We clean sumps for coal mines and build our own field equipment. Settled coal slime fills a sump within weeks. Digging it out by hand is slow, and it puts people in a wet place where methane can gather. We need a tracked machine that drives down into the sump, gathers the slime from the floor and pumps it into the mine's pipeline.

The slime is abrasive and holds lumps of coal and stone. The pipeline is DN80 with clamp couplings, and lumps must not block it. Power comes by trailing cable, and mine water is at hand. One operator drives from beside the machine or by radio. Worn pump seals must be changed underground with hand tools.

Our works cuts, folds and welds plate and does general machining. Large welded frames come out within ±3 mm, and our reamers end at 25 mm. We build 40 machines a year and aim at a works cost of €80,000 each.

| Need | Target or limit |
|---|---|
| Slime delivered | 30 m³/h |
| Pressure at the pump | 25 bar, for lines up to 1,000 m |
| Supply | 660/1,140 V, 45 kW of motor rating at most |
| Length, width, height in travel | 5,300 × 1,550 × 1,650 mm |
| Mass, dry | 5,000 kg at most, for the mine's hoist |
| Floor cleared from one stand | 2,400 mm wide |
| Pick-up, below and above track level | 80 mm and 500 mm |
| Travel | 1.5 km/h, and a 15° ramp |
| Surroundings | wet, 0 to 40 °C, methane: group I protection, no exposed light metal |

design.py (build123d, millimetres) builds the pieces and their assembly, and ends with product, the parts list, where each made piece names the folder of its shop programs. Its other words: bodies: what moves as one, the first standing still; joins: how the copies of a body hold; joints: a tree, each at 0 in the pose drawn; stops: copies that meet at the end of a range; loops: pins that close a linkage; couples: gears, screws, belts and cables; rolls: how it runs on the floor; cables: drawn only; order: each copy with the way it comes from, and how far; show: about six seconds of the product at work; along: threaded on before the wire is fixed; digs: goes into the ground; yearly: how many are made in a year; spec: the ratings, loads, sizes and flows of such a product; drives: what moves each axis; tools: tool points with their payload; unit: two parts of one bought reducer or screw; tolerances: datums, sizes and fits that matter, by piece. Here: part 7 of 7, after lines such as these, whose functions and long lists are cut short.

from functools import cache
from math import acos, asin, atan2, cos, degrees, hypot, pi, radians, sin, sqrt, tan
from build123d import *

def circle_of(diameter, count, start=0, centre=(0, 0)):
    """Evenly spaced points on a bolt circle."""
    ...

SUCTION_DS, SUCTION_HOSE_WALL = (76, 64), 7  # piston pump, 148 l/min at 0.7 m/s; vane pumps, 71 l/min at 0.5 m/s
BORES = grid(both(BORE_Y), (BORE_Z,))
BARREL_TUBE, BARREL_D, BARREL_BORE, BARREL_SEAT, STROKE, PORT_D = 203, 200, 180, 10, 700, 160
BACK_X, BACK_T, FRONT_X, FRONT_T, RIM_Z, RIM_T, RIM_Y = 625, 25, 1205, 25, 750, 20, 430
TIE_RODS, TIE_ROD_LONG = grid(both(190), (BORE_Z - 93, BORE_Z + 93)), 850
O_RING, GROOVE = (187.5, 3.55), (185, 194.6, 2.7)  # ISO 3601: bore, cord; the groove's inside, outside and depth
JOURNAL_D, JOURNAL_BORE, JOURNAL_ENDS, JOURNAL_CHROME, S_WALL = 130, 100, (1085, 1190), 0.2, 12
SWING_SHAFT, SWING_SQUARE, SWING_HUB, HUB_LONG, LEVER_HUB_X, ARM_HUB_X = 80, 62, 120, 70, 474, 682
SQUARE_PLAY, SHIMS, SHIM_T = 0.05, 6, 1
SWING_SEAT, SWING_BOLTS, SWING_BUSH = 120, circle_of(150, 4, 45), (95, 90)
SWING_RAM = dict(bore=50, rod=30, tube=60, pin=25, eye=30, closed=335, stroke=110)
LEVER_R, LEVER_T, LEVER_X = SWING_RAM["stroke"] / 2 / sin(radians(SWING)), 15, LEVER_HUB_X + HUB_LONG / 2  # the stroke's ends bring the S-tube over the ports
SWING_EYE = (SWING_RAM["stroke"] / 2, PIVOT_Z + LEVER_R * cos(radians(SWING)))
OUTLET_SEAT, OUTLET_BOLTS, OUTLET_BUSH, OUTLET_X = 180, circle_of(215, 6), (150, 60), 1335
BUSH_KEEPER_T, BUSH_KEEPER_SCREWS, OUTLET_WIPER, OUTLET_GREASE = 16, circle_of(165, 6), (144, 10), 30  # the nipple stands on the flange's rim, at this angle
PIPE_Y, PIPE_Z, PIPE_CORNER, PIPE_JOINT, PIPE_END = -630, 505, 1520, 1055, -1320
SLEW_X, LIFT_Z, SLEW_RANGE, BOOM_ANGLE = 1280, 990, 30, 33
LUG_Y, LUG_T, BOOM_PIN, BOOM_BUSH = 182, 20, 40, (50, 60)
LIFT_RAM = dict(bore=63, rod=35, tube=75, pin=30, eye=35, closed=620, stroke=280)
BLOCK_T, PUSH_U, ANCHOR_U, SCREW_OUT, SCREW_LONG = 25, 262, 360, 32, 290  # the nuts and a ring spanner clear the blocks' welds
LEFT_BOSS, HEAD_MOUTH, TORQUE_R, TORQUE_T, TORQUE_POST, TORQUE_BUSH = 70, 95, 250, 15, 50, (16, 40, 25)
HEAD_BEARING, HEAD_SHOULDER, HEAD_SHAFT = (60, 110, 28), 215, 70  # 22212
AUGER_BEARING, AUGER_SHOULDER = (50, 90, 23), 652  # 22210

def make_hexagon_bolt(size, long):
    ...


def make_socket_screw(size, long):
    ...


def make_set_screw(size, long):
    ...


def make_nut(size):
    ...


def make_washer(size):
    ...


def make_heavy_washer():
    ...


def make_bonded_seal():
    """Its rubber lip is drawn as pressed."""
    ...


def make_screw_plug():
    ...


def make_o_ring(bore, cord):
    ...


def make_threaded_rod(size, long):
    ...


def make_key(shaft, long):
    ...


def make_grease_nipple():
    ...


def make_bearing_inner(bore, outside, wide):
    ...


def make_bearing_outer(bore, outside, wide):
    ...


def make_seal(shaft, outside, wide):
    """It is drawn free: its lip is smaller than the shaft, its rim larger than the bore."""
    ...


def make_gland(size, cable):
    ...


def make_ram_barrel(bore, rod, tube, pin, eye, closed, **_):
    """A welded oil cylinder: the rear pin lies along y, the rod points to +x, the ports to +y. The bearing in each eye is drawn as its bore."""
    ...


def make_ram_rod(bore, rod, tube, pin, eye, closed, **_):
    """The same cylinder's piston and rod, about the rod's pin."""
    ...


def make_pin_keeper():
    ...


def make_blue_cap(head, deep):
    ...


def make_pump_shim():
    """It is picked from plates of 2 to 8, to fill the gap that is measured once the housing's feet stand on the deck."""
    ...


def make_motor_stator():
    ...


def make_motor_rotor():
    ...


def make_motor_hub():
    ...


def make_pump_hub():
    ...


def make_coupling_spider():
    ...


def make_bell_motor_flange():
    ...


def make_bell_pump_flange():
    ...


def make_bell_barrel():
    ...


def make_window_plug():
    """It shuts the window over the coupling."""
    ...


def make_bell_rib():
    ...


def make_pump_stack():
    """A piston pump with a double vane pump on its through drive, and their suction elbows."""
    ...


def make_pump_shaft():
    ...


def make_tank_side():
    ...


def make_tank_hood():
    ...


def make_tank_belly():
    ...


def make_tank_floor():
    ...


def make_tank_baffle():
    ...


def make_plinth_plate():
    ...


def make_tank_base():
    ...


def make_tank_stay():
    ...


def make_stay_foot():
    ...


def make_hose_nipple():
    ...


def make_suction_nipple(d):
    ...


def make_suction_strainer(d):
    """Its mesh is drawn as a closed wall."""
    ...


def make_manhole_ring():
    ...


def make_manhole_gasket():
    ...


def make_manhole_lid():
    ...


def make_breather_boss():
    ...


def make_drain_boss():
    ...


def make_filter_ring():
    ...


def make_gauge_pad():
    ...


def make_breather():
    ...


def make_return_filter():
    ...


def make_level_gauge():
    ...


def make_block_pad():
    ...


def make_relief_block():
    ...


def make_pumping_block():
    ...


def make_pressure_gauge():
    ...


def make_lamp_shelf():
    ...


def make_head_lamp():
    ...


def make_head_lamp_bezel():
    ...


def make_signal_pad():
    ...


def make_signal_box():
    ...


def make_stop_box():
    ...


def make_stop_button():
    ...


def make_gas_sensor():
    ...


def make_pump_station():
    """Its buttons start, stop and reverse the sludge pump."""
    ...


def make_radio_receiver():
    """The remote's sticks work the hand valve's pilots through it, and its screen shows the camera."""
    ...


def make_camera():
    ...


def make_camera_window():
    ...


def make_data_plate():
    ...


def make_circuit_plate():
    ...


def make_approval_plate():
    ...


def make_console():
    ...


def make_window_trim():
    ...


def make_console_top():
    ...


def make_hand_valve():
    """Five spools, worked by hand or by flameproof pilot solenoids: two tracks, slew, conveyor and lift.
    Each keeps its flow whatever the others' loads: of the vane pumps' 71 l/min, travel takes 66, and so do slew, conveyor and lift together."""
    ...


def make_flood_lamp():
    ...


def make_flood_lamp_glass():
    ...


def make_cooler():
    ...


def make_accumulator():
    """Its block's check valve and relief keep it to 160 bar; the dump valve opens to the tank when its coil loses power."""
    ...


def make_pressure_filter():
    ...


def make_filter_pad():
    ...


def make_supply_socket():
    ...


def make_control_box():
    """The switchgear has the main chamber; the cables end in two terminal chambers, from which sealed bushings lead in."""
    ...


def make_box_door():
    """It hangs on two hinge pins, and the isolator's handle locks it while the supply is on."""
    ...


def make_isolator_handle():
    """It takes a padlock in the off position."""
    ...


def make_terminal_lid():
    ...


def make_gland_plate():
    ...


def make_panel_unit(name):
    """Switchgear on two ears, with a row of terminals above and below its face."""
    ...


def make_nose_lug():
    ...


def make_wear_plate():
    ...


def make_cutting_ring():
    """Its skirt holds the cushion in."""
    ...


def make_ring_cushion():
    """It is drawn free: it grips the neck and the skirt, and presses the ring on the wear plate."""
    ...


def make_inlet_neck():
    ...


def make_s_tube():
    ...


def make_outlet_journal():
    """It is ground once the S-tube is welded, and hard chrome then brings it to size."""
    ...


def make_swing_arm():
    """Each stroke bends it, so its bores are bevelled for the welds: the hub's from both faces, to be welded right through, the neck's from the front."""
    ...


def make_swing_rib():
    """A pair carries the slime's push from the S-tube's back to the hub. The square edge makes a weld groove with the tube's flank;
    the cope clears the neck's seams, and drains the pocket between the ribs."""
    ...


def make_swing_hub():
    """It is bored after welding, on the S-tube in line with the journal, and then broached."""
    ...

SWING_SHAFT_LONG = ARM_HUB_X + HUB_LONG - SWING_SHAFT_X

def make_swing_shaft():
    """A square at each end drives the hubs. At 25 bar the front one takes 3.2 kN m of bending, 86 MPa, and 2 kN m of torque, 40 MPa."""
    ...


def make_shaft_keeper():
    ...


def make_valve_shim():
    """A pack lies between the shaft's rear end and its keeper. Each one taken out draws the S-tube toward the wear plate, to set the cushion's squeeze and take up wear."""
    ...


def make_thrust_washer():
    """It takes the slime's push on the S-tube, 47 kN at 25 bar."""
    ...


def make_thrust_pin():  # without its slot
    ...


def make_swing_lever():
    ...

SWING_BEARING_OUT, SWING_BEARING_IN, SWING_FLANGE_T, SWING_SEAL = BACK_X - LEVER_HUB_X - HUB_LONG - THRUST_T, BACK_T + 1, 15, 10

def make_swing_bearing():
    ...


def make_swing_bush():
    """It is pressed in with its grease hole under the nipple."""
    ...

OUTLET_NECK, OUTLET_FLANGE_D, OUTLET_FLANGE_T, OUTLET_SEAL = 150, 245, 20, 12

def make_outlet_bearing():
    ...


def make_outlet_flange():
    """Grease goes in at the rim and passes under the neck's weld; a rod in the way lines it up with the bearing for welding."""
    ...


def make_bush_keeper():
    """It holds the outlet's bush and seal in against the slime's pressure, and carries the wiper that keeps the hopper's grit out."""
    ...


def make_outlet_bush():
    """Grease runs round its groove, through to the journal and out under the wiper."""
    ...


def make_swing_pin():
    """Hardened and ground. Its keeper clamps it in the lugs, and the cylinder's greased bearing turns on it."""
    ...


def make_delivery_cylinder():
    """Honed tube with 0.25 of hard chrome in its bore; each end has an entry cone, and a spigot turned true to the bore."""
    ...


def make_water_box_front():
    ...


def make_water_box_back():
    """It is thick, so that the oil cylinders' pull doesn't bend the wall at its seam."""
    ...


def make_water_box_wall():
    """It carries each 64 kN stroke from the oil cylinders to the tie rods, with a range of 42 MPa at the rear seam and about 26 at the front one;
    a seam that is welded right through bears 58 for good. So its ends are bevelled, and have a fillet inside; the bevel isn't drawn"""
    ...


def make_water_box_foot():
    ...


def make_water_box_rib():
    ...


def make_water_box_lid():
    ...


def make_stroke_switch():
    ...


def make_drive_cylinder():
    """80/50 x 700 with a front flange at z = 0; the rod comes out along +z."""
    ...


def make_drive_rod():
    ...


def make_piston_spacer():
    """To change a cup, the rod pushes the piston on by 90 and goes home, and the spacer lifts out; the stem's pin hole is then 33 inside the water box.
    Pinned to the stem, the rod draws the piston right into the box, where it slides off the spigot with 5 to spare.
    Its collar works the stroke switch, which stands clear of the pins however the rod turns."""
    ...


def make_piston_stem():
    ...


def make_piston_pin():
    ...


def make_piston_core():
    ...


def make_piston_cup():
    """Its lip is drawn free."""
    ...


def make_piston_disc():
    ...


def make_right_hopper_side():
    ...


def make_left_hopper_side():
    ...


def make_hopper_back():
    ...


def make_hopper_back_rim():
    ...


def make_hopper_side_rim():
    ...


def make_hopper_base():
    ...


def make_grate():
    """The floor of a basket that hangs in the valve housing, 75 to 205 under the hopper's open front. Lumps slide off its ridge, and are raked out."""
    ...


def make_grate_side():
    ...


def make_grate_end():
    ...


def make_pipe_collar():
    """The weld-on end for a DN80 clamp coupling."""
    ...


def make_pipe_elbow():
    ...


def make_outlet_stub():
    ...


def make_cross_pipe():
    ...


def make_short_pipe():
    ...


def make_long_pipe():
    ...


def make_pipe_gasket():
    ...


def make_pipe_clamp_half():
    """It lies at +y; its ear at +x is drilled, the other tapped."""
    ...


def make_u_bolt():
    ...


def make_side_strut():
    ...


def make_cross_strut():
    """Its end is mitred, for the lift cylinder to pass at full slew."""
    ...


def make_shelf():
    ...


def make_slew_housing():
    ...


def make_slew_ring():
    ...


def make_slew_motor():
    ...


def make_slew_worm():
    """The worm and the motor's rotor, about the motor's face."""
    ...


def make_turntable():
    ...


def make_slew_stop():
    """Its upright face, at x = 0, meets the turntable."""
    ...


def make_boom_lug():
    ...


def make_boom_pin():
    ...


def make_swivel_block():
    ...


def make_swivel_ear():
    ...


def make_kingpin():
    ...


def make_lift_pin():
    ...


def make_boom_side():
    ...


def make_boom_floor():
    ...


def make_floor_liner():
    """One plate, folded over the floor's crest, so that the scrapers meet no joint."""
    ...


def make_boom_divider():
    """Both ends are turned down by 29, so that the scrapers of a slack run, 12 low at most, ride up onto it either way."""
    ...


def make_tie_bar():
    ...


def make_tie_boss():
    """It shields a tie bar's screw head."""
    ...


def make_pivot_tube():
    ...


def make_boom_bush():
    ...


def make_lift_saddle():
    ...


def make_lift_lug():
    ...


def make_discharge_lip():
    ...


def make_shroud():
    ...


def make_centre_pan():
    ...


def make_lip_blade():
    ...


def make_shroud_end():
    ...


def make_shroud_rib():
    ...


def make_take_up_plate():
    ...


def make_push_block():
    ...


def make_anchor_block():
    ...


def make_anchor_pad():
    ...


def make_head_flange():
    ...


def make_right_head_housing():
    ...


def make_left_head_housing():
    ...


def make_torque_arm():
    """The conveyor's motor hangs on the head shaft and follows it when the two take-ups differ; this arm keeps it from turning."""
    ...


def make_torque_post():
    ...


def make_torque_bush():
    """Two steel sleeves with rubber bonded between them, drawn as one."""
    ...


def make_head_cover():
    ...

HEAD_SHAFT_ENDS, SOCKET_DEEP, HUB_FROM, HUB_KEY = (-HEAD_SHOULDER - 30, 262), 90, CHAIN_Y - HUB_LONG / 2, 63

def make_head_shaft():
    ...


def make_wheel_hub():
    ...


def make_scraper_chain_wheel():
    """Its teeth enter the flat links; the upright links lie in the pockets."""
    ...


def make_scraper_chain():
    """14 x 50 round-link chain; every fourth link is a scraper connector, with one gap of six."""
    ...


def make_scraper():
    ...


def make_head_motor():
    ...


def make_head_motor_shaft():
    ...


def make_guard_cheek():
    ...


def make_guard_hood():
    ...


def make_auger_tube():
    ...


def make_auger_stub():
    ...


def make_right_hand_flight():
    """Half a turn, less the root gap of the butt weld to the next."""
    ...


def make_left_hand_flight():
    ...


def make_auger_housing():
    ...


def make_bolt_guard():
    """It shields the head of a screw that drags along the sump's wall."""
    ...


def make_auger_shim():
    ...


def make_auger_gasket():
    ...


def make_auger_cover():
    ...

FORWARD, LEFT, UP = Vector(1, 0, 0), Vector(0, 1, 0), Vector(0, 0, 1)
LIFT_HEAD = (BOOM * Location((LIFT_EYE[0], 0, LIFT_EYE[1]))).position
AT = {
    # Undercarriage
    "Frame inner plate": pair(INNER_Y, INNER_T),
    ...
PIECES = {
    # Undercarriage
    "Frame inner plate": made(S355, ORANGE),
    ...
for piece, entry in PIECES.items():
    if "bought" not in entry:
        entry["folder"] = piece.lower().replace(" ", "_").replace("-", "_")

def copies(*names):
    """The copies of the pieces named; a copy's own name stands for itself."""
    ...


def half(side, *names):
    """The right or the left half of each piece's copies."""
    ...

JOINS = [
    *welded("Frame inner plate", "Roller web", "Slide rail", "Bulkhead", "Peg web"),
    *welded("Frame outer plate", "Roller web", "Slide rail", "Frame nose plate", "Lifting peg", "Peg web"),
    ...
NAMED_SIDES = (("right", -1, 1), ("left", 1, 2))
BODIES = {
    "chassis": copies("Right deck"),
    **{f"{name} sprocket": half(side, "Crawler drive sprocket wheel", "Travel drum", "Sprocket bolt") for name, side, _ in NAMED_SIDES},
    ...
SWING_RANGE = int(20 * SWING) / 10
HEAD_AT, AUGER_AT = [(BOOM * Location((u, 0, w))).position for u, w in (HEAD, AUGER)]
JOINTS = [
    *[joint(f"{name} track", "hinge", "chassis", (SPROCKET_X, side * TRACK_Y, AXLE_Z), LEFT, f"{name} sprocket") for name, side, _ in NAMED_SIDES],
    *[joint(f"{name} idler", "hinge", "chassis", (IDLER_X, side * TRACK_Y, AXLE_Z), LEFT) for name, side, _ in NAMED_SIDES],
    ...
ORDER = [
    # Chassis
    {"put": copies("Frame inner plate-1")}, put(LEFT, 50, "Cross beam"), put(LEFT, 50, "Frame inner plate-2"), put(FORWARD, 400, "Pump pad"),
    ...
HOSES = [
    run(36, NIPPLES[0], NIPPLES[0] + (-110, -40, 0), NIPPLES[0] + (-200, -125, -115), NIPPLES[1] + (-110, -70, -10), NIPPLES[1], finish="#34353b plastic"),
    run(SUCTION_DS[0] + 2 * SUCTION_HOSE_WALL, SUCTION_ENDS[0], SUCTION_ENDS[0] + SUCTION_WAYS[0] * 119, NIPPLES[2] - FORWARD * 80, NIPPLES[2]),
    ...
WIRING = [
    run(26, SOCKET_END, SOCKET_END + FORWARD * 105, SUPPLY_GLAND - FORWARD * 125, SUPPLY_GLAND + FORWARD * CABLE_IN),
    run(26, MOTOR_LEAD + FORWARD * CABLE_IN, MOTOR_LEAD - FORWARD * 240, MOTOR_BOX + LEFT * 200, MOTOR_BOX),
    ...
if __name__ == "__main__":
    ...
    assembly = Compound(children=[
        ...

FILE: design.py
        *[at * make_nose_lug() for at in AT["Nose lug"]],  # Nose lug
        *[at * make_cross_strut() for at in AT["Cross strut"]],  # Cross strut
        *[at * make_wear_plate() for at in AT["Wear plate"]],  # Wear plate
        *[at * make_socket_screw(12, 40) for at in AT["Wear plate screw"]],  # Wear plate screw
        *[at * make_o_ring(*O_RING) for at in AT["Port seal"]],  # Port seal
        *[at * make_cutting_ring() for at in AT["Cutting ring"]],  # Cutting ring
        *[at * make_ring_cushion() for at in AT["Ring cushion"]],  # Ring cushion
        *[at * make_inlet_neck() for at in AT["Inlet neck"]],  # Inlet neck
        *[at * make_s_tube() for at in AT["S-tube"]],  # S-tube
        *[at * make_outlet_journal() for at in AT["Outlet journal"]],  # Outlet journal
        *[at * make_swing_arm() for at in AT["Swing arm"]],  # Swing arm
        *[at * make_swing_rib() for at in AT["Swing rib"]],  # Swing rib
        *[at * make_swing_hub() for at in AT["Swing hub"]],  # Swing hub
        *[at * make_swing_shaft() for at in AT["Swing shaft"]],  # Swing shaft
        *[at * make_thrust_washer() for at in AT["Thrust washer"]],  # Thrust washer
        *[at * make_thrust_pin() for at in AT["Thrust pin"]],  # Thrust pin
        *[at * make_shaft_keeper() for at in AT["Shaft keeper"]],  # Shaft keeper
        *[at * make_valve_shim() for at in AT["Valve shim"]],  # Valve shim
        *[at * make_hexagon_bolt(20, 55) for at in AT["Shaft bolt"]],  # Shaft bolt
        *[at * make_swing_lever() for at in AT["Swing lever"]],  # Swing lever
        *[at * make_swing_bearing() for at in AT["Swing bearing"]],  # Swing bearing
        *[at * make_swing_bush() for at in AT["Swing bush"]],  # Swing bush
        *[at * make_seal(SWING_SHAFT, SWING_BUSH[0], SWING_SEAL) for at in AT["Swing seal"]],  # Swing seal
        *[at * make_hexagon_bolt(12, 35) for at in AT["Swing bearing bolt"]],  # Swing bearing bolt
        *[at * make_outlet_bearing() for at in AT["Outlet bearing"]],  # Outlet bearing
        *[at * make_outlet_flange() for at in AT["Outlet flange"]],  # Outlet flange
        *[at * make_outlet_bush() for at in AT["Outlet bush"]],  # Outlet bush
        *[at * make_bush_keeper() for at in AT["Bush keeper"]],  # Bush keeper
        *[at * make_socket_screw(6, 25) for at in AT["Bush keeper screw"]],  # Bush keeper screw
        *[at * make_seal(JOURNAL_D, OUTLET_BUSH[0], OUTLET_SEAL) for at in AT["Outlet seal"]],  # Outlet seal
        *[at * make_seal(JOURNAL_D, *OUTLET_WIPER) for at in AT["Outlet wiper"]],  # Outlet wiper
        *[at * make_hexagon_bolt(12, 40) for at in AT["Outlet bolt"]],  # Outlet bolt
        *[at * make_ram_barrel(**SWING_RAM) for at in AT["Swing cylinder"]],  # Swing cylinder
        *[at * make_ram_rod(**SWING_RAM) for at in AT["Swing rod"]],  # Swing rod
        *[at * make_swing_pin() for at in AT["Swing pin"]],  # Swing pin
        *[at * make_delivery_cylinder() for at in AT["Delivery cylinder"]],  # Delivery cylinder
        *[at * make_threaded_rod(20, TIE_ROD_LONG) for at in AT["Tie rod"]],  # Tie rod
        *[at * make_bonded_seal() for at in AT["Bonded seal"]],  # Bonded seal
        *[at * make_screw_plug() for at in AT["Drain plug"]],  # Drain plug
        *[at * make_nut(20) for at in AT["Tie rod nut"]],  # Tie rod nut
        *[at * make_water_box_front() for at in AT["Water box front"]],  # Water box front
        *[at * make_water_box_back() for at in AT["Water box back"]],  # Water box back
        *[at * make_water_box_wall() for at in AT["Water box wall"]],  # Water box wall
        *[at * make_water_box_foot() for at in AT["Water box foot"]],  # Water box foot
        *[at * make_water_box_rib() for at in AT["Water box rib"]],  # Water box rib
        *[at * make_water_box_lid() for at in AT["Water box lid"]],  # Water box lid
        *[at * make_hexagon_bolt(8, 16) for at in AT["Lid bolt"]],  # Lid bolt
        *[at * make_stroke_switch() for at in AT["Stroke switch"]],  # Stroke switch
        *[at * make_drive_cylinder() for at in AT["Drive cylinder"]],  # Drive cylinder
        *[at * make_drive_rod() for at in AT["Drive rod"]],  # Drive rod
        *[at * make_hexagon_bolt(16, 45) for at in AT["Drive cylinder bolt"]],  # Drive cylinder bolt
        *[at * make_piston_spacer() for at in AT["Piston spacer"]],  # Piston spacer
        *[at * make_piston_stem() for at in AT["Piston stem"]],  # Piston stem
        *[at * make_piston_pin() for at in AT["Piston pin"]],  # Piston pin
        *[at * make_piston_core() for at in AT["Piston core"]],  # Piston core
        *[at * make_piston_cup() for at in AT["Piston cup"]],  # Piston cup
        *[at * make_piston_disc() for at in AT["Piston disc"]],  # Piston disc
        *[at * make_hexagon_bolt(20, 100) for at in AT["Piston bolt"]],  # Piston bolt
        *[at * make_hexagon_bolt(16, 40) for at in AT["Pump foot bolt"]],  # Pump foot bolt
        *[at * make_heavy_washer() for at in AT["Housing foot washer"]],  # Housing foot washer
        *[at * make_heavy_washer() for at in AT["Pump washer"]],  # Pump washer
        *[at * make_pump_shim() for at in AT["Pump shim"]],  # Pump shim
        *[at * make_hexagon_bolt(16, 45) for at in AT["Housing foot bolt"]],  # Housing foot bolt
        *[at * make_hexagon_bolt(16, 55) for at in AT["Pump pad bolt"]],  # Pump pad bolt
        *[at * make_motor_stator() for at in AT["Motor stator"]],  # Motor stator
        *[at * make_motor_rotor() for at in AT["Motor rotor"]],  # Motor rotor
        *[at * make_hexagon_bolt(16, 50) for at in AT["Motor foot bolt"]],  # Motor foot bolt
        *[at * make_motor_hub() for at in AT["Motor hub"]],  # Motor hub
        *[at * make_coupling_spider() for at in AT["Coupling spider"]],  # Coupling spider
        *[at * make_pump_hub() for at in AT["Pump hub"]],  # Pump hub
        *[at * make_set_screw(10, 20) for at in AT["Motor hub screw"]],  # Motor hub screw
        *[at * make_set_screw(10, 25) for at in AT["Pump hub screw"]],  # Pump hub screw
        *[at * make_bell_motor_flange() for at in AT["Bell motor flange"]],  # Bell motor flange
        *[at * make_bell_barrel() for at in AT["Bell barrel"]],  # Bell barrel
        *[at * make_window_plug() for at in AT["Window plug"]],  # Window plug
        *[at * make_bell_rib() for at in AT["Bell rib"]],  # Bell rib
        *[at * make_bell_pump_flange() for at in AT["Bell pump flange"]],  # Bell pump flange
        *[at * make_socket_screw(16, 60) for at in AT["Bell bolt"]],  # Bell bolt
        *[at * make_nut(16) for at in AT["Bell nut"]],  # Bell nut
        *[at * make_pump_stack() for at in AT["Pump stack"]],  # Pump stack
        *[at * make_pump_shaft() for at in AT["Pump shaft"]],  # Pump shaft
        *[at * make_hexagon_bolt(12, 35) for at in AT["Pump bolt"]],  # Pump bolt
        *[at * make_tank_base() for at in AT["Tank base"]],  # Tank base
        *[at * make_tank_side() for at in AT["Tank side"]],  # Tank side
        *[at * make_plinth_plate() for at in AT["Plinth plate"]],  # Plinth plate
        *[at * make_tank_hood() for at in AT["Tank hood"]],  # Tank hood
        *[at * make_tank_belly() for at in AT["Tank belly"]],  # Tank belly
        *[at * make_tank_floor() for at in AT["Tank floor"]],  # Tank floor
        *[at * make_tank_baffle() for at in AT["Tank baffle"]],  # Tank baffle
        *[at * make_tank_stay() for at in AT["Tank stay"]],  # Tank stay
        *[at * make_stay_foot() for at in AT["Stay foot"]],  # Stay foot
        *[at * make_hose_nipple() for at in AT["Hose nipple"]],  # Hose nipple
        *[at * make_suction_nipple(SUCTION_DS[0]) for at in AT["Suction nipple"]],  # Suction nipple
        *[at * make_suction_strainer(SUCTION_DS[0]) for at in AT["Suction strainer"]],  # Suction strainer
        *[at * make_suction_nipple(SUCTION_DS[1]) for at in AT["Vane pump nipple"]],  # Vane pump nipple
        *[at * make_suction_strainer(SUCTION_DS[1]) for at in AT["Vane pump strainer"]],  # Vane pump strainer
        *[at * make_manhole_ring() for at in AT["Manhole ring"]],  # Manhole ring
        *[at * make_manhole_gasket() for at in AT["Manhole gasket"]],  # Manhole gasket
        *[at * make_manhole_lid() for at in AT["Manhole lid"]],  # Manhole lid
        *[at * make_hexagon_bolt(8, 20) for at in AT["Manhole bolt"]],  # Manhole bolt
        *[at * make_breather_boss() for at in AT["Breather boss"]],  # Breather boss
        *[at * make_drain_boss() for at in AT["Drain boss"]],  # Drain boss
        *[at * make_filter_ring() for at in AT["Filter ring"]],  # Filter ring
        *[at * make_gauge_pad() for at in AT["Gauge pad"]],  # Gauge pad
        *[at * make_block_pad() for at in AT["Block pad"]],  # Block pad
        *[at * make_filter_pad() for at in AT["Filter pad"]],  # Filter pad
        *[at * make_lamp_shelf() for at in AT["Lamp shelf"]],  # Lamp shelf
        *[at * make_signal_pad() for at in AT["Signal pad"]],  # Signal pad
        *[at * make_console() for at in AT["Console"]],  # Console
        *[at * make_window_trim() for at in AT["Window trim"]],  # Window trim
        *[at * make_console_top() for at in AT["Console top"]],  # Console top
        *[at * make_hexagon_bolt(12, 30) for at in AT["Base bolt"]],  # Base bolt
        *[at * make_breather() for at in AT["Breather"]],  # Breather
        *[at * make_return_filter() for at in AT["Return filter"]],  # Return filter
        *[at * make_hexagon_bolt(8, 20) for at in AT["Return filter bolt"]],  # Return filter bolt
        *[at * make_level_gauge() for at in AT["Level gauge"]],  # Level gauge
        *[at * make_hexagon_bolt(10, 25) for at in AT["Level gauge bolt"]],  # Level gauge bolt
        *[at * make_relief_block() for at in AT["Relief block"]],  # Relief block
        *[at * make_pumping_block() for at in AT["Pumping block"]],  # Pumping block
        *[at * make_socket_screw(10, 25) for at in AT["Block bolt"]],  # Block bolt
        *[at * make_head_lamp() for at in AT["Head lamp"]],  # Head lamp
        *[at * make_head_lamp_bezel() for at in AT["Head lamp bezel"]],  # Head lamp bezel
        *[at * make_hexagon_bolt(8, 16) for at in AT["Lamp bolt"]],  # Lamp bolt
        *[at * make_signal_box() for at in AT["Signal box"]],  # Signal box
        *[at * make_stop_button() for at in AT["Right stop button"]],  # Right stop button
        *[at * make_camera() for at in AT["Camera"]],  # Camera
        *[at * make_camera_window() for at in AT["Camera window"]],  # Camera window
        *[at * make_socket_screw(8, 16) for at in AT["Signal screw"]],  # Signal screw
        *[at * make_data_plate() for at in AT["Data plate"]],  # Data plate
        *[at * make_circuit_plate() for at in AT["Circuit plate"]],  # Circuit plate
        *[at * make_approval_plate() for at in AT["Approval plate"]],  # Approval plate
        *[at * make_hand_valve() for at in AT["Hand valve"]],  # Hand valve
        *[at * make_socket_screw(10, 25) for at in AT["Valve bolt"]],  # Valve bolt
        *[at * make_pressure_gauge() for at in AT["Pressure gauge"]],  # Pressure gauge
        *[at * make_flood_lamp() for at in AT["Flood lamp"]],  # Flood lamp
        *[at * make_flood_lamp_glass() for at in AT["Flood lamp glass"]],  # Flood lamp glass
        *[at * make_hexagon_bolt(8, 20) for at in AT["Flood lamp bolt"]],  # Flood lamp bolt
        *[at * make_stop_box() for at in AT["Stop box"]],  # Stop box
        *[at * make_stop_button() for at in AT["Left stop button"]],  # Left stop button
        *[at * make_gas_sensor() for at in AT["Gas sensor"]],  # Gas sensor
        *[at * make_pump_station() for at in AT["Pump station"]],  # Pump station
        *[at * make_radio_receiver() for at in AT["Radio receiver"]],  # Radio receiver
        *[at * make_socket_screw(8, 16) for at in AT["Station screw"]],  # Station screw
        *[at * make_cooler() for at in AT["Cooler"]],  # Cooler
        *[at * make_accumulator() for at in AT["Accumulator"]],  # Accumulator
        *[at * make_supply_socket() for at in AT["Supply socket"]],  # Supply socket
        *[at * make_pressure_filter() for at in AT["Pressure filter"]],  # Pressure filter
        *[at * make_hexagon_bolt(12, 25) for at in AT["Stand bolt"]],  # Stand bolt
        *[at * make_control_box() for at in AT["Control box"]],  # Control box
        *[at * make_box_door() for at in AT["Box door"]],  # Box door
        *[at * make_isolator_handle() for at in AT["Isolator handle"]],  # Isolator handle
        *[at * make_terminal_lid() for at in AT["Terminal lid"]],  # Terminal lid
        *[at * make_gland_plate() for at in AT["Gland plate"]],  # Gland plate
        *[at * make_socket_screw(8, 25) for at in AT["Chamber screw"]],  # Chamber screw
        *[at * make_hexagon_bolt(12, 30) for at in AT["Box bolt"]],  # Box bolt
        *[at * make_washer(8) for at in AT["Earth washer"]],  # Earth washer
        *[at * make_hexagon_bolt(8, 12) for at in AT["Earth screw"]],  # Earth screw
        *[at * make_socket_screw(12, 40) for at in AT["Door screw"]],  # Door screw
        *[at * make_panel_unit("Isolator") for at in AT["Isolator"]],  # Isolator
        *[at * make_panel_unit("Main fuses") for at in AT["Main fuses"]],  # Main fuses
        *[at * make_panel_unit("Vacuum contactor") for at in AT["Vacuum contactor"]],  # Vacuum contactor
        *[at * make_panel_unit("Motor protector") for at in AT["Motor protector"]],  # Motor protector
        *[at * make_panel_unit("Control transformer") for at in AT["Control transformer"]],  # Control transformer
        *[at * make_panel_unit("Power supply") for at in AT["Power supply"]],  # Power supply
        *[at * make_panel_unit("Gas cut-off unit") for at in AT["Gas cut-off unit"]],  # Gas cut-off unit
        *[at * make_panel_unit("PLC") for at in AT["PLC"]],  # PLC
        *[at * make_panel_unit("Barrier and relay block") for at in AT["Barrier and relay block"]],  # Barrier and relay block
        *[at * make_panel_unit("Terminal rail") for at in AT["Terminal rail"]],  # Terminal rail
        *[at * make_socket_screw(6, 10) for at in AT["Panel screw"]],  # Panel screw
        *[at * make_gland(32, 27) for at in AT["Power gland"]],  # Power gland
        *[at * make_gland(20, 11) for at in AT["Signal gland"]],  # Signal gland
        *[at * make_hopper_base() for at in AT["Hopper base"]],  # Hopper base
        *[at * make_right_hopper_side() for at in AT["Right hopper side"]],  # Right hopper side
        *[at * make_left_hopper_side() for at in AT["Left hopper side"]],  # Left hopper side
        *[at * make_hopper_back() for at in AT["Hopper back"]],  # Hopper back
        *[at * make_hopper_back_rim() for at in AT["Hopper back rim"]],  # Hopper back rim
        *[at * make_hopper_side_rim() for at in AT["Hopper side rim"]],  # Hopper side rim
        *[at * make_hexagon_bolt(10, 30) for at in AT["Hopper bolt"]],  # Hopper bolt
        *[at * make_grate() for at in AT["Grate"]],  # Grate
        *[at * make_grate_side() for at in AT["Grate side"]],  # Grate side
        *[at * make_grate_end() for at in AT["Grate end"]],  # Grate end
        *[at * make_socket_screw(10, 25) for at in AT["Grate screw"]],  # Grate screw
        *[at * make_side_strut() for at in AT["Side strut"]],  # Side strut
        *[at * make_socket_screw(12, 30) for at in AT["Strut bolt"]],  # Strut bolt
        *[at * make_pipe_collar() for at in AT["Pipe collar"]],  # Pipe collar
        *[at * make_outlet_stub() for at in AT["Outlet stub"]],  # Outlet stub
        *[at * make_pipe_elbow() for at in AT["Pipe elbow"]],  # Pipe elbow
        *[at * make_cross_pipe() for at in AT["Cross pipe"]],  # Cross pipe
        *[at * make_short_pipe() for at in AT["Short pipe"]],  # Short pipe
        *[at * make_long_pipe() for at in AT["Long pipe"]],  # Long pipe
        *[at * make_pipe_gasket() for at in AT["Pipe gasket"]],  # Pipe gasket
        *[at * make_pipe_clamp_half() for at in AT["Pipe clamp half"]],  # Pipe clamp half
        *[at * make_socket_screw(10, 30) for at in AT["Clamp bolt"]],  # Clamp bolt
        *[at * make_u_bolt() for at in AT["U-bolt"]],  # U-bolt
        *[at * make_nut(12) for at in AT["U-bolt nut"]],  # U-bolt nut
        *[at * make_shelf() for at in AT["Shelf"]],  # Shelf
        *[at * make_slew_stop() for at in AT["Slew stop"]],  # Slew stop
        *[at * make_socket_screw(16, 40) for at in AT["Shelf bolt"]],  # Shelf bolt
        *[at * make_slew_housing() for at in AT["Slew housing"]],  # Slew housing
        *[at * make_slew_ring() for at in AT["Slew ring"]],  # Slew ring
        *[at * make_slew_motor() for at in AT["Slew motor"]],  # Slew motor
        *[at * make_slew_worm() for at in AT["Slew worm"]],  # Slew worm
        *[at * make_socket_screw(10, 25) for at in AT["Slew motor screw"]],  # Slew motor screw
        *[at * make_hexagon_bolt(16, 40) for at in AT["Slew bolt"]],  # Slew bolt
        *[at * make_turntable() for at in AT["Turntable"]],  # Turntable
        *[at * make_boom_lug() for at in AT["Boom lug"]],  # Boom lug
        *[at * make_socket_screw(12, 40) for at in AT["Table bolt"]],  # Table bolt
        *[at * make_swivel_block() for at in AT["Swivel block"]],  # Swivel block
        *[at * make_swivel_ear() for at in AT["Swivel ear"]],  # Swivel ear
        *[at * make_kingpin() for at in AT["Kingpin"]],  # Kingpin
        *[at * make_ram_barrel(**LIFT_RAM) for at in AT["Lift cylinder"]],  # Lift cylinder
        *[at * make_ram_rod(**LIFT_RAM) for at in AT["Lift rod"]],  # Lift rod
        *[at * make_lift_pin() for at in AT["Lift pin"]],  # Lift pin
        *[at * make_boom_pin() for at in AT["Boom pin"]],  # Boom pin
        *[at * make_pin_keeper() for at in AT["Pin keeper"]],  # Pin keeper
        *[at * make_hexagon_bolt(10, 20) for at in AT["Keeper bolt"]],  # Keeper bolt
        *[at * make_blue_cap(LIFT_RAM["pin"] + 12, 7) for at in AT["Lift pin cap"]],  # Lift pin cap
        *[at * make_blue_cap(BOOM_PIN + 12, 7) for at in AT["Boom pin cap"]],  # Boom pin cap
        *[at * make_boom_side() for at in AT["Boom side"]],  # Boom side
        *[at * make_boom_floor() for at in AT["Boom floor"]],  # Boom floor
        *[at * make_floor_liner() for at in AT["Floor liner"]],  # Floor liner
        *[at * make_boom_divider() for at in AT["Boom divider"]],  # Boom divider
        *[at * make_pivot_tube() for at in AT["Pivot tube"]],  # Pivot tube
        *[at * make_boom_bush() for at in AT["Boom bush"]],  # Boom bush
        *[at * make_lift_saddle() for at in AT["Lift saddle"]],  # Lift saddle
        *[at * make_lift_lug() for at in AT["Lift lug"]],  # Lift lug
        *[at * make_discharge_lip() for at in AT["Discharge lip"]],  # Discharge lip
        *[at * make_shroud() for at in AT["Shroud"]],  # Shroud
        *[at * make_centre_pan() for at in AT["Centre pan"]],  # Centre pan
        *[at * make_lip_blade() for at in AT["Lip blade"]],  # Lip blade
        *[at * make_shroud_end() for at in AT["Shroud end"]],  # Shroud end
        *[at * make_shroud_rib() for at in AT["Shroud rib"]],  # Shroud rib
        *[at * make_anchor_pad() for at in AT["Anchor pad"]],  # Anchor pad
        *[at * make_anchor_block() for at in AT["Anchor block"]],  # Anchor block
        *[at * make_tie_bar() for at in AT["Tie bar"]],  # Tie bar
        *[at * make_tie_boss() for at in AT["Tie boss"]],  # Tie boss
        *[at * make_socket_screw(16, 35) for at in AT["Tie bar bolt"]],  # Tie bar bolt
        *[at * make_head_shaft() for at in AT["Head shaft"]],  # Head shaft
        *[at * make_key(HEAD_SHAFT, HUB_KEY) for at in AT["Wheel key"]],  # Wheel key
        *[at * make_wheel_hub() for at in AT["Wheel hub"]],  # Wheel hub
        *[at * make_set_screw(10, 12) for at in AT["Wheel set screw"]],  # Wheel set screw
        *[at * make_scraper_chain_wheel() for at in AT["Scraper chain wheel"]],  # Scraper chain wheel
        *[at * make_take_up_plate() for at in AT["Take-up plate"]],  # Take-up plate
        *[at * make_push_block() for at in AT["Push block"]],  # Push block
        *[at * make_washer(10) for at in AT["Take-up washer"]],  # Take-up washer
        *[at * make_socket_screw(10, 25) for at in AT["Take-up bolt"]],  # Take-up bolt
        *[at * make_threaded_rod(20, SCREW_LONG) for at in AT["Tension screw"]],  # Tension screw
        *[at * make_nut(20) for at in AT["Tension nut"]],  # Tension nut
        *[at * make_nut(20) for at in AT["Lock nut"]],  # Lock nut
        *[at * make_right_head_housing() for at in AT["Right head housing"]],  # Right head housing
        *[at * make_left_head_housing() for at in AT["Left head housing"]],  # Left head housing
        *[at * make_head_flange() for at in AT["Head flange"]],  # Head flange
        *[at * make_bearing_inner(*HEAD_BEARING) for at in AT["Head bearing inner"]],  # Head bearing inner
        *[at * make_bearing_outer(*HEAD_BEARING) for at in AT["Head bearing outer"]],  # Head bearing outer
        *[at * make_seal(HEAD_SHAFT, HEAD_BEARING[1], 12) for at in AT["Head seal"]],  # Head seal
        *[at * make_seal(HEAD_BEARING[0], HEAD_MOUTH, 10) for at in AT["Motor end seal"]],  # Motor end seal
        *[at * make_hexagon_bolt(10, 25) for at in AT["Head housing bolt"]],  # Head housing bolt
        *[at * make_head_cover() for at in AT["Head cover"]],  # Head cover
        *[at * make_socket_screw(8, 20) for at in AT["Head cover screw"]],  # Head cover screw
        *[at * make_head_motor() for at in AT["Head motor"]],  # Head motor
        *[at * make_head_motor_shaft() for at in AT["Head motor shaft"]],  # Head motor shaft
        *[at * make_socket_screw(12, 30) for at in AT["Head motor bolt"]],  # Head motor bolt
        *[at * make_torque_arm() for at in AT["Torque arm"]],  # Torque arm
        *[at * make_torque_post() for at in AT["Torque post"]],  # Torque post
        *[at * make_torque_bush() for at in AT["Torque bush"]],  # Torque bush
        *[at * make_hexagon_bolt(16, 50) for at in AT["Torque bolt"]],  # Torque bolt
        *[at * make_auger_tube() for at in AT["Auger tube"]],  # Auger tube
        *[at * make_auger_stub() for at in AT["Auger stub"]],  # Auger stub
        *[at * make_left_hand_flight() for at in AT["Left-hand flight"]],  # Left-hand flight
        *[at * make_right_hand_flight() for at in AT["Right-hand flight"]],  # Right-hand flight
        *[at * make_auger_housing() for at in AT["Auger housing"]],  # Auger housing
        *[at * make_auger_shim() for at in AT["Auger shim"]],  # Auger shim
        *[at * make_bolt_guard() for at in AT["Bolt guard"]],  # Bolt guard
        *[at * make_bearing_inner(*AUGER_BEARING) for at in AT["Auger bearing inner"]],  # Auger bearing inner
        *[at * make_bearing_outer(*AUGER_BEARING) for at in AT["Auger bearing outer"]],  # Auger bearing outer
        *[at * make_seal(60, AUGER_BEARING[1], 10) for at in AT["Auger seal"]],  # Auger seal
        *[at * make_washer(12) for at in AT["Auger housing washer"]],  # Auger housing washer
        *[at * make_socket_screw(12, 35) for at in AT["Auger housing bolt"]],  # Auger housing bolt
        *[at * make_auger_gasket() for at in AT["Auger gasket"]],  # Auger gasket
        *[at * make_auger_cover() for at in AT["Auger cover"]],  # Auger cover
        *[at * make_socket_screw(6, 16) for at in AT["Auger cover screw"]],  # Auger cover screw
        *[at * make_grease_nipple() for at in AT["Grease nipple"]],  # Grease nipple
        *[at * make_scraper_chain() for at in AT["Scraper chain"]],  # Scraper chain
        *[at * make_scraper() for at in AT["Scraper"]],  # Scraper
        *[at * make_socket_screw(10, 20) for at in AT["Scraper bolt"]],  # Scraper bolt
        *[at * make_guard_cheek() for at in AT["Guard cheek"]],  # Guard cheek
        *[at * make_guard_hood() for at in AT["Guard hood"]],  # Guard hood
        *[at * make_socket_screw(8, 12) for at in AT["Guard screw"]],  # Guard screw
    ])

product = {
    "name": "Tracked coal sump cleaning machine",
    "yearly": 40,
    "pieces": PIECES,
    "bodies": BODIES,
    "joins": JOINS,
    "joints": JOINTS,
    "stops": [{"joint": "slew", "at": side * SLEW_RANGE, "between": ["Turntable-1", f"Slew stop-{k}"]} for _, side, k in NAMED_SIDES],
    "loops": [{"between": ["lift rod", "boom"], "at": list(LIFT_HEAD), "axis": list(LEFT)},
              {"between": ["swing rod", "s-tube"], "at": [LEVER_X, *SWING_EYE], "axis": list(FORWARD)}],

    "couples": [
        *[{"follows": f"{name} idler", "drive": f"{name} track", "between": [f"Idler-{k}", f"Crawler drive sprocket wheel-{k}"], "belt": f"Crawler track chain-{k}"}
          for name, _, k in NAMED_SIDES],
        *[{"follows": f"roller {copy.rpartition('-')[2]}", "drive": f"{name} track", "between": [copy, f"Crawler drive sprocket wheel-{k}"], "belt": f"Crawler track chain-{k}"}
          for name, side, k in NAMED_SIDES for copy in half(side, "Roller shell")],
        *[{"follows": "auger", "drive": "conveyor", "between": [f"Scraper chain wheel-{k + 2}", f"Scraper chain wheel-{k}"], "belt": f"Scraper chain-{k}"} for _, _, k in NAMED_SIDES],
        {"follows": "slew worm", "drive": "slew", "ratio": 78, "between": ["Slew worm-1", "Slew ring-1"], "unit": True}],
    # the sprockets roll on the tracks, whose shoes touch the floor
    "rolls": {"along": list(FORWARD), "wheels": [[f"{name} track", f"Crawler drive sprocket wheel-{k}"] for name, _, k in NAMED_SIDES]},
    "drives": [
        # 30 cm3 x 220 bar x 45 x 0.85, at 33 l/min; the peak is the catalogue's figure, before losses
        *[{"joint": f"{name} track", "by": [f"Travel motor-{k}", f"Travel drum-{k}"], "rated": 4000, "peak": 4700, "speed": 147, "brake": True} for name, _, k in NAMED_SIDES],
        # 100 cm3 x 100 bar at the port reliefs x 78 x 0.35; its brake is the worm, which locks itself
        {"joint": "slew", "by": ["Slew motor-1", "Slew worm-1"], "rated": 4000, "peak": 4300, "speed": 8, "brake": True},
        # 63 bore x 160 bar x 0.9, on an arm of 0.6 m or more; its brake is the load-holding valve
        {"joint": "lift", "by": ["Lift cylinder-1", "Lift rod-1"], "rated": 27000, "peak": 30000, "speed": 5, "brake": True},
        # 500 cm3 x 170 bar x 0.9, with port reliefs at 180 bar; 45 l/min give 90 rpm, and move the chains at 1.05 m/s
        {"joint": "conveyor", "by": ["Head motor-1", "Head motor shaft-1"], "rated": 1200, "peak": 1280, "speed": 540},
        # 80 bore x 130 bar gives 25 bar of slime; 33 strokes a minute of 17.8 l, 85% filled, are 30 m3/h
        *[{"joint": f"{name} piston", "by": [f"Drive cylinder-{k}", f"Drive rod-{k}"], "rated": 64000, "peak": 70000, "speed": 450} for name, _, k in NAMED_SIDES],
        # 50/30 x 160 bar, pulling and pushing, on an arm of 0.106 m
        {"joint": "s-tube", "by": ["Swing cylinder-1", "Swing rod-1"], "rated": 2000, "peak": 3300, "speed": 220},
        {"joint": "power shaft", "by": ["Motor stator-1", "Motor rotor-1"], "rated": 290, "peak": 640, "speed": 8880}],
    "tools": [{"on": "Auger tube-1", "at": list(AUGER_AT), "payload_kg": 110}],  # the slime in the auger and trough
    "digs": copies("Shroud", "Shroud end", "Centre pan", "Lip blade", "Left-hand flight", "Right-hand flight"),
    # 660/1140 V, 49/28 A: trailing cable, supply socket, terminal chamber, isolator, 63 A fuses, motor protector, vacuum contactor, motor; 3 x 16 mm2 and earth.
    # The trailing cable's pilot core and the motor cable's thermistor pair pass the control bushing: the pilot to the gas cut-off unit, the pair to the motor protector.
    # Earth: the power cables' fourth cores meet on a stud in the terminal chamber; a strap bonds the box to the chassis.
    # 36 V, 2 A, from the transformer: the contactor's coil, in series with both stop buttons, the gas cut-off unit's first contact and the protector through the safety relay.
    #   When it drops, the pumps stop, the solenoids lose their supply, the spools centre, the accumulator dumps and the travel brakes close.
    # Pilot loop, fed by the mine's feeder: pilot core, the gas cut-off unit's second contact, its diode, earth. On gas or a sensor fault it opens, and the feeder cuts the whole machine off.
    # 24 V, 0.15 A, from the gas cut-off unit's battery, which the power supply charges: the unit and, by signal gland 12, the gas sensor. They run 12 h without the mains, so the feeder can close.
    # 220 V, 2 A, from the transformer: the power supply.
    # 24 V, 15 A, from the power supply, by 18 of the PLC's 24 transistor outputs and the signal glands: 1 head lamp 0.8 A, 2 horn 0.5 A with start and stop buttons,
    #   4 pumping solenoids 2.4 A, 9 hand valve pilots 4 A, 10 flood lamp 1 A, 11 left stop button, 15 dump valve 1.2 A.
    # 24 V, 0.1 to 0.2 A each, through the barriers to the PLC's inputs: 3 camera, 5 pressure sensor, 6 oil level and temperature, 7 and 8 stroke switches,
    #   13 pump station (pump, stop, reverse), 14 radio receiver (the pilots' commands in, the camera's view out).
    "cables": HOSES + WIRING,
    # The swing shaft's flats are held close, so that the hubs go on and don't knock at each reversal
    "tolerances": {"Swing shaft": {"general": "ISO 2768-mK", "features": [
        {"at": [x, y, z], "place": 0.025} for x, y in circle_of(SWING_SQUARE - SQUARE_PLAY, 4) for z in (HUB_LONG / 2, SWING_SHAFT_LONG - HUB_LONG / 2)]}},
    "order": ORDER,
    "show": [
        {"move": {"lift": -20, "power shaft": 720}, "seconds": 0.8},
        {"move": {"roll": 400, "slew": 22, "power shaft": 1440}, "seconds": 1},
        {"move": {"lift": 0, "conveyor": 240, "power shaft": 2160}, "seconds": 0.8},
        {"move": {"slew": 0, "conveyor": 720, "right piston": STROKE, "left piston": -STROKE, "power shaft": 3600}, "seconds": 1.6},
        {"move": {"conveyor": 810, "s-tube": SWING_RANGE, "power shaft": 3870}, "seconds": 0.3},
        {"move": {"slew": -22, "conveyor": 1290, "right piston": 0, "left piston": 0, "power shaft": 5310}, "seconds": 1.6},
        {"move": {"slew": 0, "lift": -15, "conveyor": 1530, "s-tube": 0, "power shaft": 6030}, "seconds": 0.8}],
    "spec": {"grams": 4200000, "use": "vehicle, wet", "celsius": [0, 40], "volts": 1140, "watts": 45000, "rpm": 1480,
             "loads": [{"in": copy, "bar": 25} for copy in ("Delivery cylinder-1", "S-tube-1", "Long pipe-1")], "flows": [
                 {"of": "coal slime", "bar": 25, "bore": 75, "in": [BACK_X - 50, *BORES[0]], "out": [PIPE_END + 20, PIPE_Y, PIPE_Z], "open": {"s-tube": 0}}]},
}
